# Tracked bomb disposal robot

**Who needs it, and why**
- Police and army bomb squads, and the schools that train them. The operator stays behind cover while the robot inspects, lifts and carries a suspect object.

**What it is**
- A remotely driven tracked robot with an arm and claw, a steerable zoom camera, and a cradle for one tool on the arm.

**Goals and targets**
- Lift 10 kg at 1.1 m ahead of the tracks; grip objects up to 180 mm wide.
- Work the arm all round without moving the tracks.
- Pass a 700 mm doorway, and turn on a 1.5 m square landing, measured over the tracks.
- Drive at 1 m/s on the flat, up 20° ramps and over 100 mm kerbs.
- Weigh no more than 150 kg, ready to run.
- Run 2 hours on a charge, from a 24 V supply that matches the squads' chargers.
- Work outdoors in rain, from -10 to +50 °C.
- If the stop button is pressed or the control link fails, all drives lose power and the arm stays where it is.
- Show the driver the way ahead, the way back, and the claw.

**Must fit**
- The cradle takes the squads' inert training dummy: 3 kg, body 48 mm wide.

**Volume and cost**
- 40 a year.
- Build cost below €40,000 each.
- No more than €25,000 in total for moulds, dies and patterns.

**Who makes and keeps it**
- A small machine and sheet-metal shop, with two fitters for assembly.
- Squad mechanics change batteries and tracks with hand tools.

---

## What 10 kg at arm's length costs

The shoulder sits 286 mm behind the tracks' front end, so 1.1 m ahead means about 1.4 m of arm. I choose links of 510 and 560 mm. With the claw, the pads' middle lies 1.54 to 1.56 m from the shoulder, or 1.25 m ahead of the tracks.

I estimate the arm, claw, camera and dummy at 32 kg, centred 0.75 m out. Level and at full stretch, the shoulder carries (32 × 0.75 + 10 × 1.56) × 9.81 = 388 N m.

For the ramp I use the mass limit plus the load. 160 kg × 9.81 × sin 20° = 537 N, or 268 N a track. At the 0.16 m pitch radius that is 43 N m per drive wheel.

## Choices that set the layout

| Question | Taken | Rejected, and why |
|---|---|---|
| Track motors | One above the other across the rear bay, 2:1 chain to each axle | In line with the axles: 2 × 226 mm of gearmotor in a hull 360 mm wide inside |
| Turret gear | Hollow strain wave unit, 100:1 | Slewing ring and pinion: 0.2 mm of play at 70 mm radius is 4.5 mm at the claw |
| Shoulder gear | Strain wave cup set, 160:1 | The elbow's worm wheel: an estimated 435 MPa on the flanks at 200 N m becomes 615 at 400 N m and 784 at 650 N m; 660 is allowed |
| Elbow and wrist gears | Worm and bronze wheel | Strain wave sets: more costly. Gravity holds a worm on one flank, so its backlash matters less here than at the turret |
| Arm links | Milled half shells | Castings: four patterns, from a tooling budget that the track mould already needs |
| Hull | Folded and welded aluminium | Steel of the same thickness, lids included: about 35 kg more, 182 kg in all |

## A narrow hull between two tracks

The hull is 370 mm wide. Tracks 96 mm wide bring the robot to 600 mm. Three 310 mm wheels a side stand 420 mm apart, with the axles 178 mm up, so the front wheel meets a 100 mm kerb below its centre.

The rear wheel carries a ring of 12 notches that drives lugs inside the track. At the peak of 140 N m the push on the lugs, 0.15 m out, is 140 / 0.15 = 933 N. Two lugs bear it: 933 / (2 × 41 × 32) = 0.36 MPa in shear. The lugs only drive. Steel horns guide the track, and meet the wheels after 3 mm of drift.

The batteries lie low amidships. Two packs give 25.6 V × 45 Ah = 1,152 Wh, so a 2 hour run allows 576 W on average.

## Each axis against its load

| Axis | Needs | Rated / peak | Motor and gearing |
|---|---|---|---|
| Track | 43 N m on the ramp, 72 N m skidding round | 70 / 140 | 600 W, 22.5 × 2 |
| Turret, on a 20° slope | 388 × sin 20° = 133 N m | 150 / 300 | 80 W, 6 × 2 × 100 |
| Shoulder | 388 N m | 400 / 650 | 200 W, 12 × 160 |
| Elbow | (24 × 0.42 + 10 × 1.05) × 9.81 = 202 N m | 200 / 300 | 150 W, 74 × 40 |
| Wrist | (7 × 0.2 + 10 × 0.5) × 9.81 = 63 N m | 70 / 110 | 60 W, 53 × 34 |
| Roll, load 0.1 m off axis | 9.8 N m | 15 / 25 | 40 W, 231 × 35/27 |

The upper link is a box of 64 × 100 mm with walls of about 5 mm. At 388 N m it sees about 10 MPa. The gears inside set its size, not stress.

Two crossed roller bearings carry the link at the shoulder. Taper roller pairs carry the elbow and wrist wheels. A side load on the claw at the turret's peak torque puts an estimated 8 kN on the elbow's pivot bearing, which is rated at 10 kN. This is still to be tested.

## A claw that rolls without wires

One motor turns a hollow spindle. A second turns a lead screw through it, so no wire crosses the roll axis. The nut pulls two cranks with 1,400 N. At the weakest position each jaw presses with 700 × 66 / 148 = 312 N. With friction of 0.3, two jaws hold 187 N against the load's 98 N. Outer bars keep the jaws parallel, and they open to 200 mm.

## Materials and processes at 40 a year

| Pieces | Material | Process, and what it asks |
|---|---|---|
| Belly, sides, bulkheads, rear deck, flat covers | Aluminium 5052-H32 | Laser; folded where needed, with bend radii |
| Rim, front deck | 6061-T6 | Laser from 8 mm plate, thick enough to tap |
| Link shells, shoulder housings, hand | 6061-T6 | Milled; inside corners rounded for the cutter |
| Shoulder hubs, elbow cheeks, claw links | 7075-T6 | Turned or milled |
| Axles, shafts, worms, spur gears | 42CrMo4 | Turned, worm threads included; then keyed, splined or hobbed |
| Track guides, nose handle, ballast plates | S355 | Laser, folded where needed, powder-coated |
| Notched rings, scrapers | HDPE | Milled from plate |
| Chain guards, wire way cover | PA12 | Printed from powder, so no tooling |
| Tracks | Natural rubber on an aramid band | Moulded: the one large tool |
| Jaw pads, battery mat; gaskets | NBR; foam | Laser from sheet |
| Slippers; finger pins | Phosphor bronze; 303 | Milled; turned |

Gearmotors, strain wave sets, worm wheels, bearings, chains, tyres, batteries, cameras and radio are bought. At this volume the shop should not develop reducers.

## One bus up the arm

A ten-way bus carries 24 V, 12 V, brake release, CAN and video. It runs through a slip ring in the turret's bore, the hollow shoulder hub and the hollow elbow pivot. The driver boards sit close to most of their motors, so few wires cross a joint. The hand's cable crosses the wrist outside and enters through the wrist shaft.

The stop button and a watchdog lie in series with the coils of the motor contactor and the brake relay. Opening either cuts drive power and sets the brakes on the tracks, turret, shoulder, elbow, wrist, roll and grip. The camera's worm gears have no brake and rely on their own friction. For the grip that would be too little: its screw's slope of 3 / (π × 10.5) = 0.09 is barely below the friction of greased bronze, about 0.1. The nut's 1,400 N can turn the motor with 1,400 × 0.003 / (2π × 33) = 0.02 N m, and its spring brake holds 0.05. This brake shares the roll brake's output, as the screw has to turn whenever the claw rolls. Together they take 0.3 A, and the output is fused at 0.5 A.

## Building it, and getting back in

1. Weld and coat the hull, then fit the axles, supply, track motors and ballast.
2. Lay each endless track round its three loose wheels and two scrapers. Slide the set on with the front axle right back, pin the wheels, and tension the track with a nut at the nose.
3. Fit the chains, connect the batteries, and close the rear deck and hatch. Build turret and shoulder on the front deck, and lower that deck as one piece.
4. Add forearm, hand, claw, camera head and cradle.

The batteries come out through a hatch with eight screws. Driver boards in the links sit behind small covers.

## Check against the brief

- **Doorway:** met, 600 mm of 700.
- **Landing:** room met, 1.34 m of 1.5 across the tracks' corners. At a friction of 0.7, skidding round takes 0.7 × 157 × 9.81 × 0.84 / 4 × 0.16 / 0.504 = 72 N m a drive wheel. That is under the peak of 140 but above the rated 70, so how long the motors can bear it is to be worked out.
- **Mass:** estimated at 147 kg with 6 kg of ballast, only 3 kg below the limit; to be weighed with the ballast in. If it is heavier, ballast plates of 1.2 kg each can be left out, with shorter screws, but with none the 0.10 m margin below falls to 0.07 m, and the arm must stop short of full stretch.
- **10 kg at 1.1 m ahead:** reach met, 1.25 m with the arm level and about 1.2 m at the ground. The elbow needs up to 202 N m against a rating of 200, so it needs a stronger gearmotor or a lighter forearm; its heating is to be tested, and so is stability over the nose. The shoulder's 388 N m of 400 rests on an estimated mass, so the arm must be weighed. With the rest of the robot centred amidships and no ballast, the centre of mass at full stretch would lie (32 × 1.06 + 10 × 1.87) / 151 = 0.35 m forward, 0.07 m inside the front axles. Five steel plates behind the track motors, 6 kg in all, move it back to (32 × 1.06 + 10 × 1.87 - 6 × 0.38) / 157 = 0.32 m, which leaves 0.10 m. From the joints' angles and its tilt sensor, the computer works out where the plumb line from the centre of mass meets the ground, always counting 10 kg in the claw. It stops arm and tracks before that point comes within 0.09 m of the outer axles or the tyres' edge, so the reach shrinks on slopes. This software isn't in the model yet, and it too is to be tested.
- **Grip:** met, 200 mm for 180.
- **Arm all round:** met for the swing; the turret turns ±180°, with the arm lifted over the deck's masts. The reach is limited abeam, as below.
- **Speed:** met, 400°/s × 1.008 m a turn = 1.12 m/s against 1 m/s.
- **Ramp and kerb:** ramp torque met, 43 N m of 70; climbing and braking to be tested.
- **2 hours:** to be tested against the 576 W average.
- **24 V supply:** voltage met, 25.6 V nominal; the squads' chargers must suit lithium iron phosphate packs, which is to be tested.
- **Rain and temperature:** seals at hull, shafts and covers; to be tested.
- **Stop:** provided; holding to be tested on every joint, and the watchdog with the control link cut.
- **Views:** met, with nose, rear, claw, sight and zoom cameras, though nose and claw cannot be seen at once.
- **Dummy:** not shown yet; the cradle is 48 mm wide inside, which leaves the body no play, and its sides take 14 M4 screws into the body. The squads must confirm the width's tolerance and the threads.
- **Battery and track change:** hand tools suffice; to be tried by squad mechanics.
- **Build cost and tooling:** not costed; quotes for parts and work, and for the track mould, are to be set against €40,000 and €25,000. Worm gears, machined shells and a single large mould serve it.

Weak spots:
- Abeam, 10 kg at full reach would put the centre of mass (32 × 0.75 + 10 × 1.56) / 157 = 0.25 m out, only 0.04 m inside the tyres' edge at 0.29 m. The computer therefore stops the arm there at about four fifths of its reach. Whether that is enough is to be asked of the squads; more would take a wider stance.
- Changing an elbow or wrist motor means parting the link's shells.
- The nose camera and the arm's cameras share one video pair, so the driver sees one of them at a time. If the squads want both at once, the nose camera needs a video pair of its own to the computer.
- Between flat pads, a heavy pipe gripped off its middle can turn and fall. Each jaw therefore has a V-groove 10 mm deep across its face, which costs 20 of the pads' 76 mm. How far off its middle the grooves hold a 10 kg pipe has to be tested; until then it must be gripped near its middle.

design.py (build123d, millimetres) builds the pieces and their assembly, and ends with product, the parts list, where each made piece names the folder of its shop programs. Its other words: bodies: what moves as one, the first standing still; joins: how the copies of a body hold; joints: a tree, each at 0 in the pose drawn; after: joints that move first; loops: pins that close a linkage; couples: gears, screws, belts and cables; order: each copy with the way it comes from, and how far; show: about six seconds of the product at work; along: threaded on before the wire is fixed; yearly: how many are made in a year; spec: the ratings, loads, sizes and flows of such a product; drives: what moves each axis; tools: tool points with their payload; unit: two parts of one bought reducer or screw; harnesses: wires and cables with their ends, holds and runs, cut to length; tolerances: datums, sizes and fits that matter, by piece. Part 1 of 7:

FILE: design.py
"""Tracked bomb disposal robot: hull, two tracks, turreted arm with claw, camera head and tool cradle."""

import math
from contextlib import contextmanager
from itertools import accumulate

from build123d import *


# Forward is -y; the robot's left is +x.
LEFT, RIGHT = 1, -1
SIDES = {"left": LEFT, "right": RIGHT}

# ---- Fasteners and fits
PITCH = {3: 0.5, 4: 0.7, 5: 0.8, 6: 1, 8: 1.25, 10: 1.5, 12: 1.75, 16: 2, 20: 2.5}  # ISO 261 coarse
CLEAR = {3: 3.4, 4: 4.5, 5: 5.5, 6: 6.6, 8: 9, 10: 11, 12: 12.5, 16: 16.5, 20: 21}  # ISO 273 medium up to M10, closer above
COUNTERBORE = {3: 6.5, 4: 8, 5: 10, 6: 11, 8: 15, 10: 18}
CAP_HEAD = {3: 5.5, 4: 7, 5: 8.5, 6: 10, 8: 13, 10: 16}  # ISO 4762
BUTTON_HEAD = {3: (5.7, 1.65), 4: (7.6, 2.2), 5: (9.5, 2.75), 6: (10.5, 3.3), 8: (14, 4.4)}  # ISO 7380
HEX_KEY = {3: 2.5, 4: 3, 5: 4, 6: 5, 8: 6, 10: 8}
HEXAGON = {6: (10, 4), 8: (13, 5.3), 20: (30, 12.5)}  # ISO 4017
WASHER = {4: (4.3, 9, 0.8), 6: (6.4, 12, 1.6), 8: (8.4, 16, 1.6), 20: (21, 37, 3)}  # ISO 7089
HIGH_TENSILE = [(5, 16), (3, 10)]  # cap screws under M6 of class 12.9: the turret plate and the hand's gearmotors pass their torque by friction
LEAD_IN, EDGE_BREAK = 0.5, 1
THROUGH = 200
DOWEL_D, DOWEL_L, DOWEL_HOLE = 6, 16, 10  # ISO 2338 m6, tight in a reamed hole
SHAFT_D = 25  # axles, wrist, roll spindle and camera post
KEY_W, KEY_H, KEY_SEAT, KEYWAY = 8, 7, 4, 15.8  # DIN 6885 on a 25 shaft
SMALL_KEY, SMALL_SEAT, SMALL_WAY = 5, 3, 2.3  # DIN 6885, 5 x 5
MOTOR_KEY, MOTOR_SEAT, MOTOR_WAY = 6, 3.5, 2.8  # DIN 6885, 6 x 6
WHEEL_KEY_L, HUB_KEY_L, WRIST_KEY_L, GEAR_KEY_L, KEY_GRIP = 45, 25, 22, 12, 0.03  # seats are P9
CLIP_T, CLIP_GROOVE_W, CLIP_GROOVE_D = 1.2, 1.3, 23.9  # DIN 471, 25
SMALL_CLIP, TIP_WASHER = (14.3, 18, 1), (5.5, 18, 2)  # DIN 471, 15; DIN 440, M5
O_RINGS = {"Slot seal": (22, 2.5), "Slip ring seal": (32, 2)}  # ISO 3601, squeezed by a quarter
FACE_SEAL_H, FACE_SEAL_W = 5, 7  # V-rings VA-40 and VA-50, as fitted
BEARINGS = {"6205": (25, 52, 15), "6908": (40, 62, 12), "6902": (15, 28, 7), "6805": (25, 37, 7), "6803": (17, 26, 5), "6801": (12, 21, 5),
            "RA7008": (70, 86, 8), "30202": (15, 35, 11.75), "32905": (25, 42, 12), "32906": (30, 47, 12)}
CUP_W, CUP_SHIM_T, SEAT_LIP = {"32905": 9, "32906": 9}, 0.3, 2.5  # ISO 355; the shims are chosen to centre the worm wheel and take up the end play
BEARING_GRIP, HUB_GRIP, SLIDE_FIT = dict.fromkeys(BEARINGS, 0.015) | {"6902": 0.012, "6908": 0.02, "RA7008": -0.02}, 0.03, 0.02  # the thin crossed roller rings slide in, g5 and H7
SEATS = {size: (d + BEARING_GRIP[size], outer - BEARING_GRIP[size], width) for size, (d, outer, width) in BEARINGS.items()}  # journal, seat and depth

# ---- Hull
HULL_W, NOSE_Y, TAIL_Y, FLOOR_Z, RIM_Z, NOSE_CHINE, TAIL_CHINE = 370, -485, 495, 88, 289, 70, 55
SIDE_T, BELLY_T, BELLY_R, RIM_T, RIM_W, BULKHEAD_T = 5, 4, 8, 8, 28, 4
HALF_W, WALL_TOP, FLOOR_TOP = HULL_W / 2, RIM_Z - RIM_T, FLOOR_Z + BELLY_T
INSIDE = HALF_W - SIDE_T
BELLY_PATH = [(NOSE_Y, WALL_TOP), (NOSE_Y, FLOOR_Z + NOSE_CHINE), (NOSE_Y + NOSE_CHINE, FLOOR_Z), (TAIL_Y - TAIL_CHINE, FLOOR_Z), (TAIL_Y, FLOOR_Z + TAIL_CHINE), (TAIL_Y, WALL_TOP)]
BULKHEAD_Y, CROSSBAR_Y, CROSSBAR_W, CROSSBAR_SCREW = (-104, 118), (-104, 126), 30, 8.5
CABLE_PORT, CABLE_PORT_X, CABLE_PORT_Z, HAND_HOLE, HAND_HOLE_Z, SNIPE = (110, 34), 100, 251, (240, 70), 147, 12
DECK_T, REAR_DECK_T, HATCH_T, DECK_GAP = 8, 5, 3, 0.5
GASKET_T, GASKET_SET, GASKET_STOP_D = 3, 2, 8
DECK_Z, COVER_Z = RIM_Z + DECK_T, RIM_Z + GASKET_SET
REAR_DECK_Z = COVER_Z + REAR_DECK_T
RIM_X, RIM_Y = 166, (NOSE_Y + 17, TAIL_Y - 17)  # the lines of screws round the rim
RAIL, RAIL_Y, RAIL_GROOVE, RAIL_CAP_T = 25, (-472, -108), (9, 5), 3
RAIL_SIDE = [(s * z / 2, RAIL / 2 - depth) for s in (-1, 1) for z, depth in [(RAIL, 0), (RAIL_GROOVE[0], 0), RAIL_GROOVE][::-s]]
RAIL_SECTION = RAIL_SIDE + [(-z, -x) for z, x in RAIL_SIDE]
RAIL_SCREWS = [-440, -290, -140]
DECK_SCREWS = [(x, RIM_Y[0]) for x in (-95, 95)] + [(x, CROSSBAR_Y[0] - CROSSBAR_SCREW) for x in (-135, -40, 40, 135)]
HATCH_SCREWS = [(x, y) for x in (-RIM_X, RIM_X) for y in (-55, 74)] + [(x, y) for x in (-70, 70) for y in (CROSSBAR_Y[0] + CROSSBAR_SCREW, CROSSBAR_Y[1] - CROSSBAR_SCREW)]
REAR_DECK_SCREWS = [(x, y) for x in (-RIM_X, RIM_X) for y in (160, 280, 400)] + [(x, y) for x in (-70, 70) for y in (CROSSBAR_Y[1] + CROSSBAR_SCREW, RIM_Y[1])]

# ---- Nose and tail, as (x, z)
NOSE_CAMERA, NOSE_CAMERA_D, NOSE_CAMERA_SQUARE = (0, 237), 52, 52
HANDLE_Z, HANDLE_W, HANDLE_T, HANDLE_R, HANDLE_BOLT_X = 192, 30, 4, 5, 97
HANDLE_PATH = [(-110, 0), (-82, 0), (-56, 32), (56, 32), (82, 0), (110, 0)]
EYES = [(-78, 230), (78, 230)]
LATCH_X, LATCH_Z, LATCH_W, LATCH_H = 138, 233, 52, 76
LATCH_SCREWS = [(x, z) for x in (-20, 20) for z in (-30, -5)]
KEEPER_SCREWS = [(-14, 6), (14, 6)]  # from the deck's front edge
STOP_BUTTON, ISOLATOR, CHARGE_SOCKET, VENT, PANEL_HOLE = (70, 240), (-60, 236), (5, 245), (5, 200), 22.5

# ---- Running gear
AXLE_Z, AXLE_Y, TRACK_X = 178, {"front": -420, "middle": 0, "rear": 420}, 252
WHEEL_D, RIM_D, RIM_LIP_D, RIM_BORE, WHEEL_W, RIM_LIP = 310, 228, 238, 220, 56, 4
HUB_D, HUB_Z, WEB_Z, SPOKE_TOP, SPOKE_W, SPOKES = 58, (-21, 29), (-9, -6), 10, 7, 5
WINDOW_D, WINDOW_CIRCLE = 44, 118
# A drive wheel takes its torque by two keys in a steel liner: 67 MPa on their flanks at 140 N m; the liner's press fit holds 310 N m at 50 C
LINER_D, LINER_GRIP = 40, 0.06
TYRE_W, TYRE_EDGE, TYRE_WALL_D = 80, 4, 268  # the guides' horns meet the walls after 3 mm of drift, before a lug meets the groove
TYRE_GROOVE = (40, 15)
RING_TEETH, RING_FLANGE_D, RING_SCREW_CIRCLE, RING_FRONT_D = 12, 160, 180, TYRE_WALL_D
RING_RECESS_D, RING_BACK = 216, -34  # the sleeves' heads lie 1 below the face that guides the horns
RING_POCKET_D, RING_POCKET_L, RING_POCKET_CIRCLE, RING_POCKET_DEPTH = 24, 28, 265, 63
RING_SLEEVE_D, RING_BOSS_D, SLEEVE_HEAD = 14, 22, (24, 19, 5)  # tapped steel sleeves take the screws' preload off the plastic
TRACK_W, BELT_T, CLEAT_PITCH, CLEATS, FIRST_CLEAT = 96, 8, 84, 32, 81
CLEAT_BASE, CLEAT_TOP, CLEAT_H, CLEAT_TAPER = 42, 27, 15, 8
LUG_BASE, LUG_TOP, LUG_H, LUG_W, LUG_R, LUG_PLAY = 42, 28, 14, 32, 8, 0.5  # two lugs alone bear the peak pull of 933 N at 0.36 MPa in shear
GUIDE_T, GUIDE_R, GUIDE_L, GUIDE_W, GUIDE_H, GUIDE_TIP, GUIDE_SUNK, GUIDE_SCREW_X = 3, 3, 32, 92, 60, 16, 3, 31
GUIDE_PATH = [(-GUIDE_W / 2, GUIDE_H), (-GUIDE_W / 2, 0), (GUIDE_W / 2, 0), (GUIDE_W / 2, GUIDE_H)]
GUIDE_SLOT, GUIDE_SLOT_Z = (26, 7), 37
STANDOFF_HOLE, STANDOFF_L, TRACK_SCREW_L, BELT_HOLE = 7.1, 7, 8, 7.5
CARCASS_R, CARCASS_T, CARCASS_HOLE = 160, 1.2, 11  # on the sprocket's pitch line: 400 N/mm x 74 mm against a pull of 0.9 kN
# Along an axle, outward from the hull's side
CARRIER_Z, CARRIER_D, CARRIER_FLANGE, CARRIER_FLAT, CARRIER_BORE = (-14, 42), 64, (112, 12), 38, 45
CARRIER_SCREWS = [(x, y) for x in (-12, 12) for y in (-42, 42)]
AXLE_BEARING_Z, AXLE_SEAL_Z, AXLE_SEAL, COLLAR_Z = (-14, 19), 35, (30, 52, 7), (34, 46)
WHEEL_PIN_Z, WHEEL_PIN_D, WHEEL_PIN_L, AXLE_END, WHEEL_WASHER, IDLER_BORE = 103.3, 6, 45, 111, (25, 44, 4), (17, 58)
# A nut at the nose draws the front axle forward; its two clamp screws are reached through the wheel's windows
JACK_BLOCK, JACK_RISE, JACK_OUT, JACK_STUD_L, JACK_GRIP = (8, 40, 17), 15, 8, 55, 14
TENSION_TRAVEL, SLIDER_T, SLIDER_FLAT, SLIDER_SCREWS = (-12, 11), 16, 45, [(0, -42), (0, 42)]
SLIDER_CUP, SLIDER_CUP_T, SLIDER_CUP_WALL = [(48, 16, 30), (11, 52, 12), (-12, 52, 12), (-49, 16, 30)], 20, 4
SCRAPER_Y, SCRAPER_Z, SCRAPER_L, SCRAPER_T, SCRAPER_GAP = 210, (152, 296), 164, 50, TENSION_TRAVEL[1] + 1  # the front wheel slides right back
# The bracket's foot is a skid between the guides' horns; its neck clears them by 7 with the belt pushed up against the skid
BRACKET_X, BRACKET_W, BRACKET_Z, SKID_R, BRACKET_TOP_T = (34, 90), 90, 92, 13, 6
BRACKET_NECK_Y, BRACKET_RELIEF_Y, BRACKET_NECK_Z, BRACKET_SCREW_Z, SCRAPER_SCREW_X, SCRAPER_SCREW_Y = (-20, 8), 1.5, (156, 196), (165, 187), 54, 22

# ---- Track drives
CHAIN_PITCH, CHAIN_LINKS, CHAIN_ROLLER, CHAIN_PLATE, CHAIN_INNER, CHAIN_OUTER = 12.7, 44, 8.5, 11.8, 7.75, 14.5  # ISO 606, 08B-1
AXLE_TEETH, MOTOR_TEETH, TOOTH_W, SPROCKET_L, CHAIN_X = 28, 14, 7.2, 28, 146.6
CHAIN_LEAN = {LEFT: -16, RIGHT: -16 + 3 * 360 / AXLE_TEETH}  # three teeth apart, so that both chains lie alike
MOTOR_PLATE_T, MOTOR_SPACER, CHAIN_ADJUST = 10, (18, 48), 6
SLOT_WASHER, SLOT_GROOVE, BONDED_SEAL = (33, 5), (3.3, 1.9), (8.7, 14, 1)  # the O-ring under each washer encloses its slot at any setting
TAPER_BUSH, TAPER_HUB_D = (47.6, 44, 25.4), 64  # size 1210
MOTOR_LEGS = [(-52, 0), (-4, -52), (42, -38)]
MOTOR_PLATE = [(-64, -6, 10), (-10, -66, 12), (54, -46, 10), (42, 16, 20), (20, 40, 20), (-20, 40, 20), (-64, 10, 10)]
GUARD_GAP, GUARD_T, GUARD_H, GUARD_FROM, GUARD_SCREWS = 9, 2.5, 26, 24, [(-38, -16), (-38, 16), (31, 0)]
# Gearmotors: diameter, lengths of gearhead, motor, brake and encoder, bolt circle and thread, pilot, shaft and its length
TRACK_MOTOR = dict(d=78, lengths=(68, 108, 34, 16), circle=65, m=6, pilot=50, shaft=20, out=49)
TURRET_MOTOR = dict(d=40, lengths=(41, 62, 26, 14), circle=33, m=4, pilot=22, shaft=10, out=32)
ELBOW_MOTOR = dict(d=40, lengths=(70, 71, 26, 14), circle=45, m=4, pilot=22, shaft=10, out=32)
WRIST_MOTOR = dict(d=40, lengths=(56, 58, 26, 14), circle=45, m=4, pilot=22, shaft=10, out=32)
ROLL_MOTOR = dict(d=36, lengths=(50, 48, 14, 10), circle=28, m=3, pilot=20, shaft=10, out=39)
GRIP_MOTOR = dict(d=36, lengths=(50, 48, 12, 10), circle=28, m=3, pilot=20, shaft=12, out=161)  # the washer on its tip stops the nut 1 past full opening

# ---- Supply
BATTERY, BATTERY_X, BATTERY_Y, MAT_T = (130, 195, 155), 65, 11, 3
PAN_T, PAN_LIP, BATTERY_ROOM = 2, 26, (267, 202)  # for two of BCI group U1
BATTERY_PAD, LIP_PAD_Z = (110, 20, 5), 15.5  # on the pan's lips and the strap's legs, squeezed to 3.5: they press the packs from all four sides
PAN_PATH = [(s * (BATTERY_ROOM[1] / 2 + PAN_T), z) for s, z in ((-1, PAN_LIP), (-1, 0), (1, 0), (1, PAN_LIP))]
BATTERY_Z = FLOOR_TOP + PAN_T + MAT_T
POSTS = [(-40, 72), (40, 72)]
FUSE_BLADE_T, FUSE_TOP, RING_T, FUSE_HOLES = 1, 7, 3.5, [(-25.4, 0), (25.4, 0)]  # ISO 8820-5, SF51
PACK_HOLDER, PACK_HOLDER_SCREWS, FUSE_COVER_H, FUSE_COVER_T = (72, 28, 6), [(-42, 0), (42, 0)], 28, 1.5
BOSS_D, BOSS_H = 22, 14
BOSS_TOP, BATTERY_TOP = FLOOR_TOP + BOSS_H, BATTERY_Z + BATTERY[2]
STRAP_T, STRAP_R, STRAP_W, STRAP_Y, STRAP_SCREW_X = 3, 3, 40, BATTERY_Y, 147  # clear of the posts, whichever way a battery stands
STRAP_SCREWS = [(-STRAP_SCREW_X, STRAP_Y), (STRAP_SCREW_X, STRAP_Y)]
STRAP_PAD, STRAP_LEG, STRAP_FOOT, STRAP_Z = (240, 36, 5), BATTERY_ROOM[0] / 2, 156, BATTERY_TOP + 3.5
STRAP_PATH = [(s * x, z) for s in (-1, 1) for x, z in [(STRAP_LEG, STRAP_Z), (STRAP_LEG, BOSS_TOP), (STRAP_FOOT, BOSS_TOP)][::s]]
TRAY_X, TRAY_Y, TRAY_T = 155, (124, 218), 4
TRAY_TOP = BOSS_TOP + TRAY_T
TRAY_SCREWS = [(x, y) for x in (-147, 147) for y in (152, 188)]
BALLAST, BALLAST_AT, BALLAST_PLATES = (170, 92, 10), (25, 381), 5  # 6 kg behind the track motors, clear of the tail's wires
BALLAST_SCREWS = [(x, y) for x in (-35, 85) for y in (350, 412)]
CONTROLLER, CONTROLLER_AT, CONTROLLER_SCREWS = (88, 84, 30), (28, 172), [(x, y) for x in (-50, 50) for y in (-25, 37)]
CONTACTOR_AT, CONTACTOR_D, CONTACTOR_H, CONTACTOR_SCREWS = (113, 178), 44, 56, [(0, -30), (0, 30)]
FUSE_AT, FUSE_SCREWS = (0, 215), [(-40, 0), (40, 0)]  # on the rear bulkhead, as (x, z)
LEAD_TIES = [(y, z) for z in (268, 252) for y in (220, 335)]  # the isolator's two leads, on the left side
BOARD_T, BOARD_R, BOARD_LIFT, BOARD_HOLE = 1.6, 2, 5, 3.2
POWER_BOARD, POWER_BOARD_AT, POWER_BOARD_HOLES = (100, 70), (-86, 178), [(x, y) for x in (-46, 46) for y in (-31, 31)]
DRIVER_BOARD, DRIVER_HOLES = (84, 44), [(x, y) for x in (-38, 38) for y in (-18, 18)]
SERVICE_WINDOW, SERVICE_COVER, SERVICE_COVER_T, SERVICE_SCREWS = (90, 47), (104, 62), 1.5, [(x, y) for x in (-38, 38) for y in (-27, 27)]
POWER_SOCKETS = {"J1": (40, -19), "J2": (-15.5, -26), "J3": (-39, 1), "J4": (42, 4), "J5": (11, 27), "J6": (30, 27)}
DRIVER_SOCKETS = {"J1": (-36, 0), "J2": (35, 0), "J3": (-17.5, 15.5), "J4": (20, 15.5), "J5": (-20, -17), "J6": (-8, -17), "J7": (3, -17)}
BUS_PINS = ["RELEASE", "VIDEO_P", "CANH", "GND", "+24V", "+12V", "VIDEO_N", "CANL", "GND", "+24V"]
COMPUTER_PINS = ["+12V", "CANH", "VIDEO_P", "WATCHDOG", "GND", "CANL", "VIDEO_N", None]
CONTROLLER_PINS = ["CANH", "CANL", "GND", "TRACK_RELEASE"]
MOTOR_A_PINS = ["A_OUT1", "FUSED_+24V", "+5V", "A_ENC1", "A_OUT2", None, "A_OUT1", "BRAKE", "GND", "A_ENC2", "A_OUT2", None]  # twelve ways, so that no bus plug fits
MOTOR_B_PINS = ["B_OUT1", "GND", "B_OUT2", "B_ENC1", "+5V", "B_ENC2"]
ANGLE_PINS, LAMP_PINS = ["+5V", "ANGLE_CLK", "ANGLE_DATA", "GND"], ["FUSED_+12V", "LAMP"]
CAMERA_PINS = ["FUSED_+12V", "GND", "CAMERA", "GND", "CAMERA_TX", "CAMERA_RX"]  # supply, video and its screen, and the zoom camera's serial control
FIXED_CAMERA_PINS = CAMERA_PINS[:4]

# ---- Rear deck
BOX_AT, BOX, BOX_WALL, BOX_ROOF = (0, 205), (240, 130, 60), 3, 4
BOX_SCREWS = [(x, y) for x in (-112, 112) for y in (-57, 57)]
BOX_GLANDS, BOX_BREATHER = [(-98, -5), (-40, -5)], (-68, -5)
COMPUTER, COMPUTER_AT, RADIO, RADIO_AT, MODULE_SCREW_X = (80, 50, 26), (45, 176), (80, 44, 22), (45, 236), 45
DECK_PORT, DECK_PORT_D = (-60, 170), 24
CARRY_AT, CARRY_Z, CARRY_D, CARRY_WALL, CARRY_L, CARRY_BLOCK = (0, 430), 368, 28, 3, 310, (56, 42, 98)
MAST_AT, MAST_D, MAST_TOP, MAST_HEAD, MAST_HEAD_Z = (75, 385), 32, 525, (-21, 42, 42, 50), 485
MAST_SKIRT, THUMB_L = 36, 10
MAST_BORE = (23, 180)
NECK_X, NECK_D, NECK_TOP, SHELF, SHELF_T = 29, 18, 578, (-68, 12, -14, 70), 4
SHELF_PATH = [(SHELF[2] - SHELF_T, -28), (SHELF[2] - SHELF_T, 0), (SHELF[3], 0)]
REAR_CAMERA_AT, REAR_CAMERA_SCREWS = (-34, 42), [(-14, 0), (14, 0)]
POST_AT, POST, POST_TOP = (-170, 470), 18, 482
AERIAL_REACH, AERIAL_ARM_Z, AERIAL_ARM_T, AERIAL_D, AERIAL_L = 55, 452, 24, 36, 332
AERIAL_HEEL, INDEX_Z = (25, 16), -9

# ---- Turret
TURRET_Y, TURRET_D, TURRET_Z = -312, 280, (299, 318)
V_RING_D, V_RING_ROOM, TURRET_HOLLOW = 224, (266, 6), (112, 164, 8)
# Hollow strain wave unit, size 32; heights from its flange's lower face
UNIT_FLANGE, UNIT_BODY, UNIT_CIRCLE, UNIT_SCREWS, UNIT_LOW = (147, 11), 115, 132, 12, -32.5
UNIT_OUT_D, UNIT_OUT_Z, UNIT_OUT_CIRCLE = 97, 25, 72
UNIT_SHAFT, UNIT_BORE, UNIT_IN_D, UNIT_IN_Z, UNIT_IN_CIRCLE = 44, 36, 54, -39.5, 45
UNIT_Z = RIM_Z - UNIT_FLANGE[1]
BELT_PITCH, BELT_TEETH, BELT_W, BELT_LAND, BELT_BACK = 5, 107, 9, 0.57, 1.17  # HTD 5M
BIG_PULLEY, SMALL_PULLEY, PULLEY_FACE, PULLEY_H, GROOVE_D, GROOVE_DEPTH = 48, 24, 11, 15, 3.2, 2.2
BIG_PULLEY_D = BIG_PULLEY * BELT_PITCH / math.pi - 2 * BELT_LAND
PULLEY_Z = UNIT_Z + UNIT_IN_Z - PULLEY_H
POD_ANGLE, POD_D, POD_BORE, POD_FLANGE, POD_CIRCLE, POD_FLOOR, POD_FACE_Z, CAP_D, CAP_TOP = 120, 52, 46, 70, 61, 6, 254, 50, 401
POD_OFFSET, POD_PORT_D, POD_PORT_ANGLE = 2.5, 13, -25  # the motor stands off centre in pod and cap, which leaves its leads a way 5.5 wide
SLIP_RING_D, SLIP_RING_FLANGE, SLIP_RING_CIRCLE, SLIP_RING_GROOVE, STAY_Z = 32, 52, 44, (37.4, 1.5), 197
STAY_T, STAY_W, STAY_SCREWS, STATOR_SCREWS = 2, 36, [(108, -10), (108, 10)], [(0, -9), (0, 9)]
STAY_PATH = [(-18, STAY_Z - STAY_T), (90, STAY_Z - STAY_T), (90, RIM_Z - STAY_T), (120, RIM_Z - STAY_T)]
TURRET_BOARD_AT = (70, 140)  # under the deck, from the turret's axis

# ---- Shoulder: x aft, y up, z outward from the middle
SHOULDER_Z, CHEEK_R = 428, 72
# Each cheek stands on a shim that is chosen, to 0.02, with the finished shoulder stood on the plate, so that its screws do not force the bearings
FOOT_SHIM_T = 0.5
CHEEK_FOOT = TURRET_Z[1] + FOOT_SHIM_T - SHOULDER_Z
PLATE_Z, HOUSING_Z, COVER_END = (33, 50), (50, 94), 100
FOOT_X, FOOT_Z, FOOT_TOP = 59, 74, -83
PLATE_SCREWS = [(s * x, y) for s in (-1, 1) for x, y in ((46, 46), (63, -17), (FOOT_X, -99))]
PLATE_DOWELS = [(-17, 63), (64, -40)]
COVER_SCREWS = [(s * x, y) for s in (-1, 1) for x, y in ((63, 14), (65, -76))]
CHEEK_PORT, CHEEK_PORT_D = (-49, -68), 18
LAMP, LAMP_Y, LAMP_Z, LAMP_SCREW_Y, LEDS, LED_PITCH = (13, 64, 6), -26, 41.5, 28, 6, 8.5
SHOULDER_HUB_D, SHOULDER_HUB_Z, HUB_CIRCLE, HUB_SCREWS, HUB_BORE, HUB_PLAY = 124, 19, 106, 8, 60, 0.03
HUB_TOP, CLAMP_RING, CLAMP_RING_CIRCLE, SPINDLE_BEARING_Z, COUPLING_D, COUPLING_Z, COUPLING_BORE_L = 29, (81, 106, 3), 96, (19, 37), 32, (-15, 16), 13
# The buffers land 3 degrees past the ends of the shoulder's range: places on the turret plate
FRONT_STOP, FRONT_STOP_H, FRONT_STOP_SCREWS = (-18, 18, -76, -55), 15, [(-10, -65), (10, -65)]
REAR_STOP_AT, REAR_STOP_D, REAR_STOP_H = (0, 97), 22, 49
# Cup set, size 40
CUP_Z, CUP_D, CUP_BOSS, CUP_PILOT, CUP_CIRCLE, CUP_THREAD, CUP_ROOM = 45, 101, 64, 32, 48, 10, 106
SPLINE_Z, SPLINE_W, SPLINE_D, SPLINE_CIRCLE, WAVE_HUB_Z, WAVE_BORE = 73.5, 17, 135, 120, (64, 90), 14
SPLINE_TOP, CUP_FLOOR = SPLINE_Z + SPLINE_W, CUP_Z + 4
COVER_BOLTS, COVER_BOSS_D = slice(0, 7, 2), 14  # four of the circular spline's twelve screws also hold the left cover
FLAT_MOTOR_D, FLAT_MOTOR_Z, FLAT_MOTOR_CIRCLE, FLAT_HEAD_D, FLAT_HEAD_END = 96, (55, 93), 105, 42, -16
SHOULDER_BOARD_Y = -81
MAGNET_RING, READER_X, READER_W, READER_T, READER_GAP, READER_SCREWS = (76, 64, 2), (31, 55), 26, 4, 1, [(50, -9), (50, 9)]

# ---- Pose
UPPER_LEAN, FORE_RISE, HAND_DROOP, FINGER_ANGLE, CAMERA_DIP, CRADLE_RISE = 36, 12.5, 22.5, -16, 10, 2.5

# ---- Worm drives of elbow and wrist: x along the worm, y from wheel to worm
# Throated wheels: at rated torque the flanks bear 435 MPa at the elbow and 310 at the wrist, of 660 allowed (ISO/TS 14521)
WORM_MODULE, WORM_TEETH, WORM_PITCH_D, WORM_L, WORM_BEVEL, WHEEL_FACE, WORM_BACKLASH = 2.5, {"elbow": 40, "wrist": 34}, 27, 44, 6, 22, 0.25
WORM_ANGLE = math.degrees(math.asin(WORM_MODULE / WORM_PITCH_D))
WORM_LEAD = math.pi * WORM_MODULE / math.cos(math.radians(WORM_ANGLE))
WHEEL_PITCH_D = {name: teeth * WORM_LEAD / math.pi for name, teeth in WORM_TEETH.items()}
WORM_CENTRES = {name: (WORM_PITCH_D + d) / 2 for name, d in WHEEL_PITCH_D.items()}
WORM_TIP_D, WORM_ROOT_D, PRESSURE_ANGLE = WORM_PITCH_D + 2 * WORM_MODULE, WORM_PITCH_D - 2.5 * WORM_MODULE, 20
WORM_NECK, WORM_SHOULDER, WORM_END, WORM_PIN, WORM_PIN_D = 20, 31, 42, -26, 4
# Each wheel's hub is trapped between the cones of two taper roller bearings. The turret's peak torque, as a side load on the claw, puts up to 9 kN on these
# and on the roll bearings (static rating 21 kN or more), and 8 kN on the elbow's pivot bearing (10 kN)
WHEEL_HUB, WHEEL_SEAT, WHEEL_HUB_D, CONE_ROOM_D, WHEEL_RIM, WHEEL_HOLLOW, SEAT_WALL = WHEEL_FACE / 2, 14, 44, 50, 11, 14, 5
BLOCK_H, BLOCK_W, BLOCK_R, MOTOR_BLOCK_L, END_BLOCK_L, BLOCK_SUNK, BLOCK_PLAY = 42, 45, 3, 20, 16, 2, 0.04
WORM_SHIM = (25, 34.9, 0.5)  # DIN 988; its thickness is chosen to take up the bearings' end play
GEAR_ROOM = BLOCK_W / 2 - BLOCK_SUNK
CASE_WALL_X, CASE_WALL_T, CASE_NOTCH_Y = -82, 4, -11  # closes the gear case, which is filled with PAO gear grease, NLGI 1
SPLINE_MODULE, WHEEL_SPLINE, CHEEK_SPLINE, SPLINE_PLAY, SPLINE_RUN_OUT = 1, 33, 27, 0.08, 10  # 19 and 35 MPa on the flanks at 300 N m
SPLINE_NECK_D = SPLINE_MODULE * (CHEEK_SPLINE - 2.6)

# ---- Upper link: x from shoulder to elbow, y toward its front edge, z to the left
UPPER_L, UPPER_HALF, UPPER_FLOOR, ROOT_D, ROOT_ROOM = 510, 32, 27.5, 140, 86
UPPER_BACK = [(546, -100.5, 6), (380, -68.5, 50)]
UPPER_OUTLINE = [(0, 52), (477, 52, 15), (495, 60, 15), (535, 60, 10), (570, 25, 10), (570, -30, 10), *UPPER_BACK, (150, -48, 50), (0, -48)]
UPPER_ROOM = [(76, 47, 9), (478, 47, 15), (496, 55.5, 15), (533, 55.5, 9), (565.5, 23, 9), (565.5, -29.3, 9), (543, -95.4, 4.5), (380, -64, 50), (150, -43, 50), (76, -43, 9)]
UPPER_EDGE_SCREWS = [(x, 46) for x in range(62, 470, 67)]
UPPER_BACK_SCREWS = [(125, -42), (194, -46), (262, -52), (562, -32)]
UPPER_DOWELS = [(-60, 0), (354, 45)]
ELBOW_WHEEL_Z, ELBOW_WORM_SLANT = -7, -12
BRIDGE_D, BRIDGE_Z, BRIDGE_CIRCLE, WIRE_WAY, PIVOT_BORE = 72, (7, 18), 60, 22, 22
WIRE_WAY_X, WIRE_COVER_W, WIRE_COVER_T = 414, 28, 2
UPPER_BOARD_AT, BUFFER_X, FLUTE = (190, 0), 76, (110, 290, -12, 14, 1.5)

# ---- Forearm: x from elbow to wrist, y up, z to the right
FORE_L, FORE_HALF, FORE_TOP = 560, 25, 82
FORE_OUTLINE = [(108, 24, 5), (108, FORE_TOP, 5), (612, FORE_TOP, 4), (612, -22, 6), (584, -52, 6), (536, -52, 30), (280, -20, 50)]
FORE_ROOM = [(136, 22, 7), (136, 64, 7), (186, 64, 5), (186, 78, 7), (607.5, 78, 4.5), (607.5, -20, 7), (582, -47.5, 7), (537, -47.5, 30), (281, -15.5, 50)]
FORE_SCREWS = [(115, 75), (322, 76), (605, 28), (516, -43), (400, -29), (222, 1)]
FORE_DOWELS = [(116, 58), (456, -35)]
FORE_BOARDS, FORE_GLANDS, FORE_PORT, FORE_CLIP = [(430, 3), (268, 44)], [(322, 30), (350, 6)], (152, 45), (440, 12)
WRIST_BLEED = (535, 68)  # its screw comes out to let the air go while the gear case is greased
ELBOW_CHEEK_Z, ELBOW_CHEEK_FLOOR, LID_T, CHEEK_LID_END = (33, 68), 43, 3, 226
ELBOW_CHEEK = [(-60, -22, 12), (-60, 25, 12), (-25, 60, 12), (180, 60, 30), (286, 46, 6), (286, -18, 6), (170, 0, 30), (22, -58, 12), (-25, -58, 12)]
ELBOW_CHEEK_ROOM = [(-52, -19, 9), (-52, 22, 9), (-22, 52, 9), (132, 52, 9), (140, 56, 9), (164, 56, 9), (172, 52, 9), (217, 46, 9), (217, 0, 9), (169, 6, 30), (20, -50, 9), (-22, -50, 9)]
CHEEK_LID_SCREWS = [(-56, 0), (-20, 56), (100, 56), (221.5, 46), (221.5, 0), (100, -23), (0, -54)]
CHEEK_BOLTS, CHEEK_NOSE_BOLT, CHEEK_NOTCH_Y = [(122, 36), (180, 16)], (266, -6), 8
TOOL_PIVOT = (256, 24)
SEAL_HUB_D, SEAL_ROOM_D, CHEEK_NOSE_D, CHEEK_BOSS, CHEEK_DRAW = 40, 56, 37, (64, 57), 0.5  # the right cheek's hub stands proud of the shaft, so the end washer clamps it
PIVOT_BOSS, PIVOT_FLOAT = (74, 48), 0.5  # the left cheek's seat is deeper than its bearing, so the right cheek alone places the forearm

# ---- Hand: x from the wrist to the tips, y toward the upper finger, z to the right
HAND_ASIDE, HAND_HALF, HAND_Y, HAND_FRONT, HAND_WALL, HAND_FLOOR, HAND_NOSE = 62, 27, (-27, 65), 178, 7, 21, 230
HAND_OUTLINE = [(-30, HAND_Y[0], 22), (HAND_FRONT, HAND_Y[0]), (HAND_FRONT, HAND_Y[1]), (-6, HAND_Y[1], 6), (-30, 24, 20)]
HAND_ROOM = [(-25, -23.5, 19), (52, -23.5, 5), (56, -20, 5), (HAND_FRONT - HAND_WALL, -20), (HAND_FRONT - HAND_WALL, 58.5), (56, 58.5, 5), (52, 61.5, 5), (-3, 61.5, 5), (-20, 31, 5), (-20, 21, 5), (-25, 15, 5)]
HAND_LID_SCREWS = [(x, y) for x in (62, 145) for y in (-23.5, 61.7)] + [(-24, 24)]
WRIST_FLANGE, WRIST_CIRCLE, WRIST_PILOT, WRIST_BORE, WRIST_END = 52, 37, 20, 12, 46
WRIST_PLUG, WRIST_PLUG_HOLES = (17, 8), [(-2.5, 0), (3.8, 0)]
HAND_BOARD_AT, HAND_BOARD_LIFT, HAND_VENT = (25.5, 19), 8, (120, 19)
SADDLE_X, SADDLE_L, SADDLE_TOP, SADDLE_END = 108, 18, 9, -19.5
LEVER_T, STAY_AT, STAY_ROD_D = 8, (176, -40), 22
SPUR_MODULE, ROLL_TEETH, PINION_TEETH, SPUR_BACKLASH, SPUR_X = 1.25, 35, 27, 0.1, (183, 196)
ROLL_CENTRES = SPUR_MODULE * (ROLL_TEETH + PINION_TEETH) / 2
ROLL_BEARING_X, ROLL_SEAL = (197, 225), (32, 42, 4)  # the back faces of the two cones
ROLL_DOWELS, ROLL_DOWEL, SPINDLE_SEAL = [(-19, 22), (19, 22)], (4, 12), (12, 18, 3)
ROLL_SCREWS = [(x, y) for x in (-18.5, 18.5) for y in (-21.5, 59)]
SPINDLE_HEAD, SPINDLE_HEAD_X, TONGUE_X, PALM_GAP, PALM_T = 48, 231, (240, 256), 24, 8
KNEE_X, KNEE_Y, BAR_SPACING, BAR_L, BAR_W, BAR_T, PIN_D, BUSH_D = 292, 90, 22, 150, 15, 12, 8, 10
# The crosshead runs by two bronze slippers in the palm plates' tongues, so the lead screw bears thrust alone
SLIPPER_X, SLIPPER_W, SLIPPER_T, SLIPPER_PLAY, SLIPPER_LUG, SLIDEWAY_X, SLIDEWAY_RAIL = (-12, 18), 14, 7.5, 0.06, (18, 8), (255, 336), 8
SLIDEWAY_HALF = SLIPPER_W / 2 + SLIDEWAY_RAIL
PALM_HALF = [(240, 28, 4), (264, 104, 10), (282, 123, 8), (303, 123, 9), (303, 79, 9), (278, 79, 6), (264, SLIDEWAY_HALF, 8), (SLIDEWAY_X[1] + 7, SLIDEWAY_HALF, 8)]
PALM_SCREWS = [(248, -16), (248, 16)]
CRANK_L, CRANK_SET, CROSS_PIN_Y, CROSSHEAD, NUT_D, SIDE_PLAY = 75, 12, 24, (20, 62), 18, 0.2
JAW_OUTLINE = [(-10, -9, 2), (92, -9, 1), (92, 4, 2), (14, 32, 10), (-10, 32, 6)]
JAW_W, JAW_CHANNEL, JAW_SLOT, PAD, PAD_X, PAD_Z, OPENING = 40, (16, 6), 15, (28, 8, 2), 53, 14, 200
JAW_GROOVE = 10  # depth of the right-angled groove across each jaw, at PAD_X; the pads end at its edges
CROSS_PIN_L, KNEE_BUSH_L, GRIP_LEAD, NUT_PITCH, NUT_HEAD = 22, 20, 3, 1.5, (22, 19, 5)
HAND_CAMERA, HAND_CAMERA_AT = (66, 46, 48), (200, 46, -76)

# ---- Camera head: x forward, y to the left, z up from the forearm's top
HEAD_X, POST_D, POST_FLANGE, POST_CIRCLE, POST_BORE, POST_BORE_TOP = 152, 34, (56, 6), 45, 14, 95
PAN_Z, PAN_BOX, PAN_FLOOR, PAN_BEARING_Z, PAN_SET_Z = (90, 196), (-86, 33, -32, 50), 125, (90, 111), 104
PAN_LID_SCREWS = [(x, y) for x in (-80, 27) for y in (-26, 44)]
TOWER_Y, TOWER_HALF, TOWER_Z, TOWER_WALL, TILT_Z = (50, 92), 33, (166, 350), 8, 326
TOWER_SCREWS, TOWER_PORT = [(x, z) for x in (-19, 19) for z in (177, 190)], (0, 182)
TOWER_LID_SCREWS = [(x, z) for x in (-28.5, 28.5) for z in (171, 258, 345)]
HEAD_MOTOR_EARS, HEAD_SHAFT, HEAD_SHAFT_BORE, HEAD_SHAFT_L = [(x, y) for x in (14, -26) for y in (-20, 20)], 12, 8, 24
CAMERA_SIDE, CAMERA_WALL, CAMERA_R, CAMERA_X, CAMERA_Y, CAMERA_TIES = 80, 4, 6, (-54, 50), -8, 62
BEZEL_T, CAMERA_BACK_T, WINDOW, TILT_HUB, TILT_CIRCLE = 12, 8, (60, 3), (44, 4, 22, 17), 34
HEAD_LAMP, HEAD_LAMP_X, HEAD_LAMP_SCREW, HEAD_LAMP_LEAD, ZOOM_SCREWS = (22, 15, 70), 51, (-6, 22), (0, 43.3), [(-16, 0), (16, 0)]

# ---- Tool cradle: x forward from its pivot, y up, z to the right
CRADLE_ASIDE, CRADLE_X, CRADLE_Y, CRADLE_GAP, CRADLE_SIDE_T, CRADLE_FLOOR_T = 128, (-136, 390), (50, 102), 48, 6, 12
CRADLE_SCREWS = [(x, CRADLE_Y[0] + 6) for x in (-55, 44, 150, 290, 350)]
CRADLE_FLOOR_X = -70
CRADLE_POCKETS = [(80, 142), (158, 282), (298, 342)]
TOOL_SCREWS = [(-120, 58), (-20, 92), (-2, 92), (116, 92), (140, 92), (116, 72), (140, 72)]
END_STOP, END_STOP_SCREWS = (16, 32), [(382, 70), (382, 86)]
CLAMP_T, CLAMP_SCREW_X, SLEEVE_D = 24, (-32, 24, 64), 38
CLAMP_OUTLINE = [(-26, -26, 24), (26, -26, 24), (30, 22, 12), (78, 30, 3), (78, CRADLE_Y[0]), (-44, CRADLE_Y[0]), (-44, 30, 3), (-28, 20, 8)]
SIGHT_X, SIGHT_T, TOOL_RAIL_Y, SIGHT_Y, SIGHT_D, LASER_Y, LASER_D = 92, 24, 200, 303, 56, 249, 28
SIGHT_Z, LASER_Z = (-20, 56), (-16, 120)

# ---- Bought parts
NUT_H, E_CLIP, EYE_STUD, WING_L, FLAT, LATCH_T = {6: 5.2, 8: 6.8}, (6, 12, 0.7), 16, 30, 0.5, 3
FLANGE_NUT = {6: (14.2, 1.1), 8: (17.9, 1.2)}  # DIN 6923
GLAND_H, THICK_CABLE, THIN_CABLE, CLIP_EYE, TIE_H, TIE_SCREW_AT = 22, 6, 3.6, (11, 4.6), 4, (0, 10)
TERMINAL_H, STUD_L, FOOT_T, TWO_STUDS, FUSE, FUSE_STUDS = 4, {5: 9, 6: 11, 8: 14}, 3, [(-12, 0), (12, 0)], (66, 24, 14), [(-22, 0), (0, 0), (22, 0)]
CONTROLLER_STUDS = {"B-": (-12, -28), "B+": (30, -28)} | {name: (15 * k - 37.5, 26) for k, name in enumerate(("L1", "L2", "L3", "R1", "R2", "R3"))}
STUD_THREAD = {"B": 6, "L": 5, "R": 5}
SWITCH_DEPTH, CHARGE_DEPTH, ISOLATOR_BLADES, NOSE_CAMERA_L, HEAD_MOTOR_L, ZOOM, ZOOM_LENS = 44, 24, (-7, 7), 40, 72, (42, 50, 66), 98
REAR_CAMERA, CAMERA_FLOOR, END_WASHER, TIE_SCREW_L, LAMP_PORT_D = (64, 46, 42), 7, (6.6, 40, 4), 120, 6.5


# ======== Sketches and features that the pieces share ========

FLIP = Rot(180, 0, 0)
HERE = Location()
ALONG_X = Plane.YZ.location  # a sketch's x, y, z become y, z, x
ALONG_Y = Plane.XZ.location  # a sketch's x, y, z become x, z, -y


def polar(r, degrees):
    return r * math.cos(math.radians(degrees)), r * math.sin(math.radians(degrees))


def circle_of(d, count, start=0):
    return [polar(d / 2, start + 360 * k / count) for k in range(count)]


def square_of(side):
    return [(x, y) for x in (-side / 2, side / 2) for y in (-side / 2, side / 2)]


def shifted(points, by):
    return [(x + by[0], y + by[1]) for x, y in points]


def spots(points, z=0, way=1, frame=HERE):
    """Places on a face at height z, which looks up (way 1) or down (way -1)."""
    return [frame * Pos(x, y, z) * (HERE if way > 0 else FLIP) for x, y in points]


def facing(at, way):
    return Plane(at, z_dir=way).location


def outline(*corners):
    """A closed sketch through corners (x, y) or (x, y, radius)."""
    with BuildSketch() as sketch:
        Polygon(*[corner[:2] for corner in corners], align=None)
        for x, y, *radius in corners:
            if radius:
                fillet(sketch.vertices().sort_by_distance((x, y, 0))[0], radius[0])
    return sketch.sketch


def rect(x0, x1, y0, y1, radius=0):
    return outline(*[(x, y, radius) if radius else (x, y) for x, y in ((x0, y0), (x1, y0), (x1, y1), (x0, y1))])


def centred(width, height, radius=0, at=(0, 0)):
    return rect(at[0] - width / 2, at[0] + width / 2, at[1] - height / 2, at[1] + height / 2, radius)


def discs(d, points=((0, 0),)):
    with BuildSketch() as sketch:
        with Locations(*points):
            Circle(d / 2)
    return sketch.sketch


def slot(a, b, width):
    with BuildSketch() as sketch:
        SlotCenterPoint(((a[0] + b[0]) / 2, (a[1] + b[1]) / 2), b, width)
    return sketch.sketch


def eased(shape, radius, plus=(), less=()):
    """A sketch with others added and taken away, and every sharp corner rounded for the cutter."""
    with BuildSketch() as sketch:
        add(shape)
        for other in plus:
            add(other)
        for other in less:
            add(other, mode=Mode.SUBTRACT)
        ends = [(edge @ t, edge % t) for edge in sketch.edges() for t in (0, 1)]
        ways = {corner: [way for at, way in ends if (at - Vector(corner)).length < 1e-4] for corner in sketch.vertices()}
        sharp = [corner for corner, (a, b) in ways.items() if abs(a.dot(b)) < 0.999]
        if sharp:
            fillet(sharp, radius)
    return sketch.sketch


def folded(path, thick, radius):
    """The section of a bent strip whose lower face follows path."""
    points = [Vector(p) for p in path]
    normals = [(b - a).normalized().rotate(Axis.Z, 90) for a, b in zip(points, points[1:])]
    lower, upper = [], []
    for point, before, after in zip(points, normals[:1] + normals, normals + normals[-1:]):
        inner, turn = point + (before + after) * (thick / (1 + before.dot(after))), before.cross(after).Z
        radii = [] if abs(turn) < 1e-6 else [radius + thick, radius][:: 1 if turn > 0 else -1]
        lower.append((point.X, point.Y, *radii[:1]))
        upper.append((inner.X, inner.Y, *radii[1:]))
    return outline(*lower, *upper[::-1])


def tooth_flank(module, teeth, backlash, heights, helix=0):
    """(radius, half the tooth's angle) of an involute tooth of 20 degrees, so many modules above the pitch circle."""
    slant = math.cos(math.radians(helix))
    pressure, pitch_r = math.atan(math.tan(math.radians(PRESSURE_ANGLE)) / slant), module * teeth / 2 / slant
    radii = [pitch_r + height * module for height in heights]
    rolls = [math.acos(min(pitch_r * math.cos(pressure) / r, 1)) for r in radii]
    return [(r, math.degrees(math.pi / 2 / teeth - backlash / 2 / pitch_r + math.tan(pressure) - pressure - math.tan(roll) + roll)) for r, roll in zip(radii, rolls)]


def gear_outline(module, teeth, backlash, helix=0, addendum=1):
    """The first tooth lies on +x."""
    flank = tooth_flank(module, teeth, backlash, [(addendum + 1.25) * k / 5 - 1.25 for k in range(6)], helix)
    (root, at_root), (tip, at_tip) = flank[0], flank[-1]
    with BuildSketch() as sketch:
        with BuildLine():
            for k in range(teeth):
                middle = 360 * k / teeth
                for way in (-1, 1):
                    Spline(*[polar(r, middle + way * half) for r, half in flank])
                CenterArc((0, 0), tip, middle - at_tip, 2 * at_tip)
                CenterArc((0, 0), root, middle + at_root, 360 / teeth - 2 * at_root)
        make_face()
    return sketch.sketch


def spline_hole(teeth, play):
    """The corners of the broached hole for an involute spline."""
    flank = tooth_flank(SPLINE_MODULE, teeth, -play, (-0.8, 0.1, 1.1))
    return [polar(r, 360 * k / teeth + way * half) for k in range(teeth) for way in (-1, 1) for r, half in flank[::-way]]


def pad(sketch, z0, z1, frame=HERE, mode=Mode.ADD):
    """Extrudes a sketch between two heights."""
    extrude(sketch.moved(frame * Pos(0, 0, min(z0, z1))), amount=abs(z1 - z0), dir=Plane(frame).z_dir, mode=mode)


def pocket(sketch, z0, z1, frame=HERE):
    pad(sketch, z0, z1, frame, Mode.SUBTRACT)


def turned(*corners, frame=HERE, mode=Mode.ADD):
    """Revolves a section through corners (diameter, z) or (diameter, z, chamfer)."""
    with BuildSketch() as section:
        Polygon(*[(d / 2, z) for d, z, *_ in corners], align=None)
        for d, z, *edge in corners:
            if edge:
                chamfer(section.vertices().sort_by_distance((d / 2, z, 0))[0], edge[0])
    revolve(section.sketch.moved(frame * ALONG_Y), axis=Axis.Z.located(frame), mode=mode)


def sleeve(bore_d, d, z0, z1, edge=0, frame=HERE):
    broken = (edge,) if edge else ()
    inner = broken if bore_d else ()
    turned((bore_d, z0, *inner), (d, z0, *broken), (d, z1, *broken), (bore_d, z1, *inner), frame=frame)


def drill(places, d, depth):
    """Holes into the faces that places stand on; at a thread's size, tapped holes."""
    with Locations(*places):
        Cylinder(d / 2, depth, align=(Align.CENTER, Align.CENTER, Align.MAX), mode=Mode.SUBTRACT)


def bore(places, d, depth):
    """Fitting holes, with a lead-in."""
    drill(places, d, depth)
    with Locations(*places):
        Cone(d / 2, d / 2 + LEAD_IN, LEAD_IN, align=(Align.CENTER, Align.CENTER, Align.MAX), mode=Mode.SUBTRACT)


def dowel_holes(points, z, way, slotted):
    """Two reamed holes; in the piece that lifts off, the first is a slot that points at the second."""
    first, second = [Vector(p) for p in points]
    bore(spots(points[slotted:], z, way), DOWEL_D, DOWEL_HOLE)
    if slotted:
        ends = [tuple(first + (second - first).normalized() * s)[:2] for s in (-1, 1)]
        pocket(slot(*ends, DOWEL_D + 0.05), z, z - way * DOWEL_HOLE)


def counterbore(places, m, sunk, depth):
    drill(places, CLEAR[m], depth)
    drill(places, COUNTERBORE[m], sunk)


def key_place(z, turn=0, shaft=SHAFT_D, seat=KEY_SEAT):
    """The floor of a key's seat in a shaft along z; the key stands toward +x, turned by turn."""
    return Rot(0, 0, turn) * Plane((shaft / 2 - seat, 0, z), (0, 0, 1), (1, 0, 0)).location


def key_outline(length, width=KEY_W):
    return slot(((width - length) / 2, 0), ((length - width) / 2, 0), width)


def key_seat(place, length, width=KEY_W):
    pocket(key_outline(length, width - KEY_GRIP), 0, width, place)


def keyway(z0, z1, top=KEYWAY, width=KEY_W, both=False):
    pocket(rect(-top if both else 0, top, -width / 2, width / 2), z0, z1)


def clip_groove(z, way):
    """The corners, in rising z, of the groove for a circlip that bears at z and lies toward way."""
    low, high = sorted((z, z + way * CLIP_GROOVE_W))
    return [(SHAFT_D, low), (CLIP_GROOVE_D, low), (CLIP_GROOVE_D, high), (SHAFT_D, high)]

class Loop:
    """A chain or toothed belt of so many pitches round a large wheel at the origin and a small one on +x."""

    def __init__(self, pitch, count, teeth, radii):
        self.pitch, self.count, self.teeth, self.radii = pitch, count, teeth, radii
        self.centres = pitch * count / 3
        for _ in range(20):
            self.splay = math.degrees(math.asin((radii[0] - radii[1]) / self.centres))
            self.wrap = teeth[1] * (0.5 - self.splay / 180)
            self.run = (count - self.wrap - teeth[0] * (0.5 + self.splay / 180)) / 2
            self.centres = self.run * pitch / math.cos(math.radians(self.splay))

    def place(self, s):
        """The pitch line s pitches on, clockwise from the large wheel's top; y points outward."""
        s, small = s % self.count, Pos(self.centres, 0)
        if s < self.run:
            return Rot(0, 0, -self.splay) * Pos(s * self.pitch, self.radii[0])
        if s < self.run + self.wrap:
            return small * Rot(0, 0, -self.splay - (s - self.run) * 360 / self.teeth[1]) * Pos(0, self.radii[1])
        if s < 2 * self.run + self.wrap:
            return small * Rot(0, 0, self.splay - 180) * Pos((s - self.run - self.wrap) * self.pitch, self.radii[1])
        return Rot(0, 0, (self.count - s) * 360 / self.teeth[0] - self.splay) * Pos(0, self.radii[0])

    def small_turn(self, start=0):
        """The angle of a gap of the small wheel, if the loop's first tooth lies start pitches on."""
        return 90 - self.splay - (start - self.run) * 360 / self.teeth[1]

    def band(self, out):
        """All that lies within out of the pitch line."""
        (r0, r1), up = [r + out for r in self.radii], 90 - self.splay
        near, far = [polar(r0, up), polar(r0, -up)], shifted([polar(r1, up), polar(r1, -up)], (self.centres, 0))
        with BuildSketch() as sketch:
            with BuildLine():
                Line(near[0], far[0])
                ThreePointArc(far[0], (self.centres + r1, 0), far[1])
                Line(far[1], near[1])
                ThreePointArc(near[1], (-r0, 0), near[0])
            make_face()
        return sketch.sketch


def track_place(s):
    """A station s along the track from the front wheel's top: on the line of the axles, with y pointing outward."""
    bend, run = RING_TEETH * CLEAT_PITCH / 2, AXLE_Y["rear"] - AXLE_Y["front"]
    lap, s = divmod(s, bend + run)
    return Rot(0, 0, 180 * lap) * Pos(max(s - bend, 0) - run / 2, 0) * Rot(0, 0, 180 * min(s / bend, 1))


# ======== Where the main frames lie ========

CHAIN = Loop(CHAIN_PITCH, CHAIN_LINKS, (AXLE_TEETH, MOTOR_TEETH), [CHAIN_PITCH / 2 / math.sin(math.pi / n) for n in (AXLE_TEETH, MOTOR_TEETH)])
BELT = Loop(BELT_PITCH, BELT_TEETH, (BIG_PULLEY, SMALL_PULLEY), [n * BELT_PITCH / 2 / math.pi for n in (BIG_PULLEY, SMALL_PULLEY)])
CLEAT_PLACES = [track_place(FIRST_CLEAT + k * CLEAT_PITCH) for k in range(CLEATS)]
GUIDE_PLACES = [track_place(FIRST_CLEAT + (k + 0.5) * CLEAT_PITCH) * Plane((0, WHEEL_D / 2 + GUIDE_SUNK, 0), (0, 0, 1), (0, -1, 0)).location for k in range(0, CLEATS, 2)]
GUIDE_HOLES = [(-GUIDE_SCREW_X, 0), (GUIDE_SCREW_X, 0)]
DRIVE_TURN = 360 / RING_TEETH * FIRST_CLEAT / CLEAT_PITCH  # the rear axles, with their notches on the lugs
CHAIN_START = (270 - CHAIN.splay - CHAIN_LEAN[LEFT] - DRIVE_TURN) * AXLE_TEETH / 360

BELLY = Rot(0, 0, 90)
NOSE = Pos(0, NOSE_Y, 0) * ALONG_Y
TAIL = Pos(0, TAIL_Y, 0) * Rot(0, 0, 180) * ALONG_Y
TURRET = Pos(0, TURRET_Y, 0)
POD_AT = polar(BELT.centres + POD_OFFSET, POD_ANGLE)
SHOULDER = Pos(0, TURRET_Y, SHOULDER_Z) * ALONG_X
UPPER = SHOULDER * Rot(0, 0, UPPER_LEAN)
ELBOW_DRIVE = Pos(UPPER_L, 0, ELBOW_WHEEL_Z) * Rot(0, 0, ELBOW_WORM_SLANT) * FLIP  # in the upper link
FORE = UPPER * Pos(UPPER_L, 0, 0) * Rot(0, 0, 180 - UPPER_LEAN - FORE_RISE) * FLIP
WRIST_DRIVE = Pos(FORE_L, 0, 0)  # in the forearm
WRIST = FORE * WRIST_DRIVE * Rot(0, 0, -FORE_RISE - HAND_DROOP)
HAND = WRIST * Pos(0, 0, -HAND_ASIDE)
AHEAD = Rot(0, 90, 0)  # in a link: z along it, y still up
WORM_AXIS = {name: Plane((0, centres, 0), (0, -1, 0), (1, 0, 0)).location for name, centres in WORM_CENTRES.items()}  # in a worm drive
BACK_EDGE = Edge.make_line(*[corner[:2] for corner in UPPER_BACK])
ELBOW_NIPPLE = Pos(0, 0, ELBOW_WHEEL_Z - 7) * facing(BACK_EDGE @ 0.3, (BACK_EDGE % 0).rotate(Axis.Z, 90))  # in the upper link
WRIST_NIPPLE = WRIST_DRIVE * Pos(0, WHEEL_PITCH_D["wrist"] / 2, -FORE_HALF) * FLIP  # in the forearm
READER_PLACE = Rot(0, 0, 188) * Pos(0, 0, WHEEL_FACE / 2 + MAGNET_RING[2] + READER_GAP)  # in a worm drive
SHOULDER_READER = Rot(0, 0, -90) * FLIP * Pos(0, 0, PLATE_Z[0] + BEARINGS["RA7008"][2] + MAGNET_RING[2] + READER_GAP)
HEAD_FOOT = Pos(HEAD_X, FORE_TOP, 0) * Rot(-90, 0, 0)  # in the forearm
HEAD = FORE * HEAD_FOOT
TOWER = Rot(0, 0, 180) * ALONG_Y  # in the head: x aft, y up, z to the left
TILT_MOTOR = Pos(0, TILT_Z, TOWER_Y[0] + TOWER_WALL) * Rot(0, 0, 90) * FLIP  # in the tower
CAMERA = HEAD * Pos(0, CAMERA_Y, TILT_Z) * Rot(0, CAMERA_DIP, 0) * ALONG_X  # x to the left, y up, z along the view
CRADLE = FORE * Pos(*TOOL_PIVOT, CRADLE_ASIDE) * Rot(0, 0, CRADLE_RISE)


def nut_x(angle):
    """Where the crosshead stands along the hand when the fingers' bars lie at this angle."""
    return KNEE_X + (KNEE_Y - CROSS_PIN_Y) * math.tan(math.radians(angle + CRANK_SET))


def finger_angle(opening):
    return math.degrees(math.asin((opening / 2 + PAD[2] - JAW_OUTLINE[0][1] - KNEE_Y) / BAR_L))


def chain_frame(side, x=CHAIN_X):
    """On the rear axle, with x toward that side's motor and z to the left."""
    return Pos(side * x, AXLE_Y["rear"], AXLE_Z) * ALONG_X * Rot(0, 0, 180 - CHAIN_LEAN[side])


def outward(side):
    return HERE if side == LEFT else FLIP


# ======== Hull ========


def make_belly():
    nose, tail = BELLY.inverse() * NOSE, BELLY.inverse() * TAIL
    with BuildPart() as belly:
        pad(folded(BELLY_PATH, BELLY_T, BELLY_R), -INSIDE, INSIDE, ALONG_Y)
        drill(spots([NOSE_CAMERA], frame=nose), NOSE_CAMERA_D + 0.5, BELLY_T)
        drill(spots(shifted(square_of(NOSE_CAMERA_SQUARE), NOSE_CAMERA), frame=nose), CLEAR[5], BELLY_T)
        drill(spots(EYES + [(s * HANDLE_BOLT_X, HANDLE_Z) for s in (-1, 1)], frame=nose), CLEAR[8], BELLY_T)
        drill(spots([p for s in (-1, 1) for p in shifted(LATCH_SCREWS, (s * LATCH_X, LATCH_Z))], frame=nose), 4, BELLY_T)
        drill(spots([STOP_BUTTON, ISOLATOR, CHARGE_SOCKET], frame=tail), PANEL_HOLE, BELLY_T)  # IEC 60947-5-1
        drill(spots([VENT], frame=tail), 6, BELLY_T)
    return belly.part


def tension_slot():
    return slot(*[(slide, 0) for slide in TENSION_TRAVEL], CARRIER_D + 0.4)
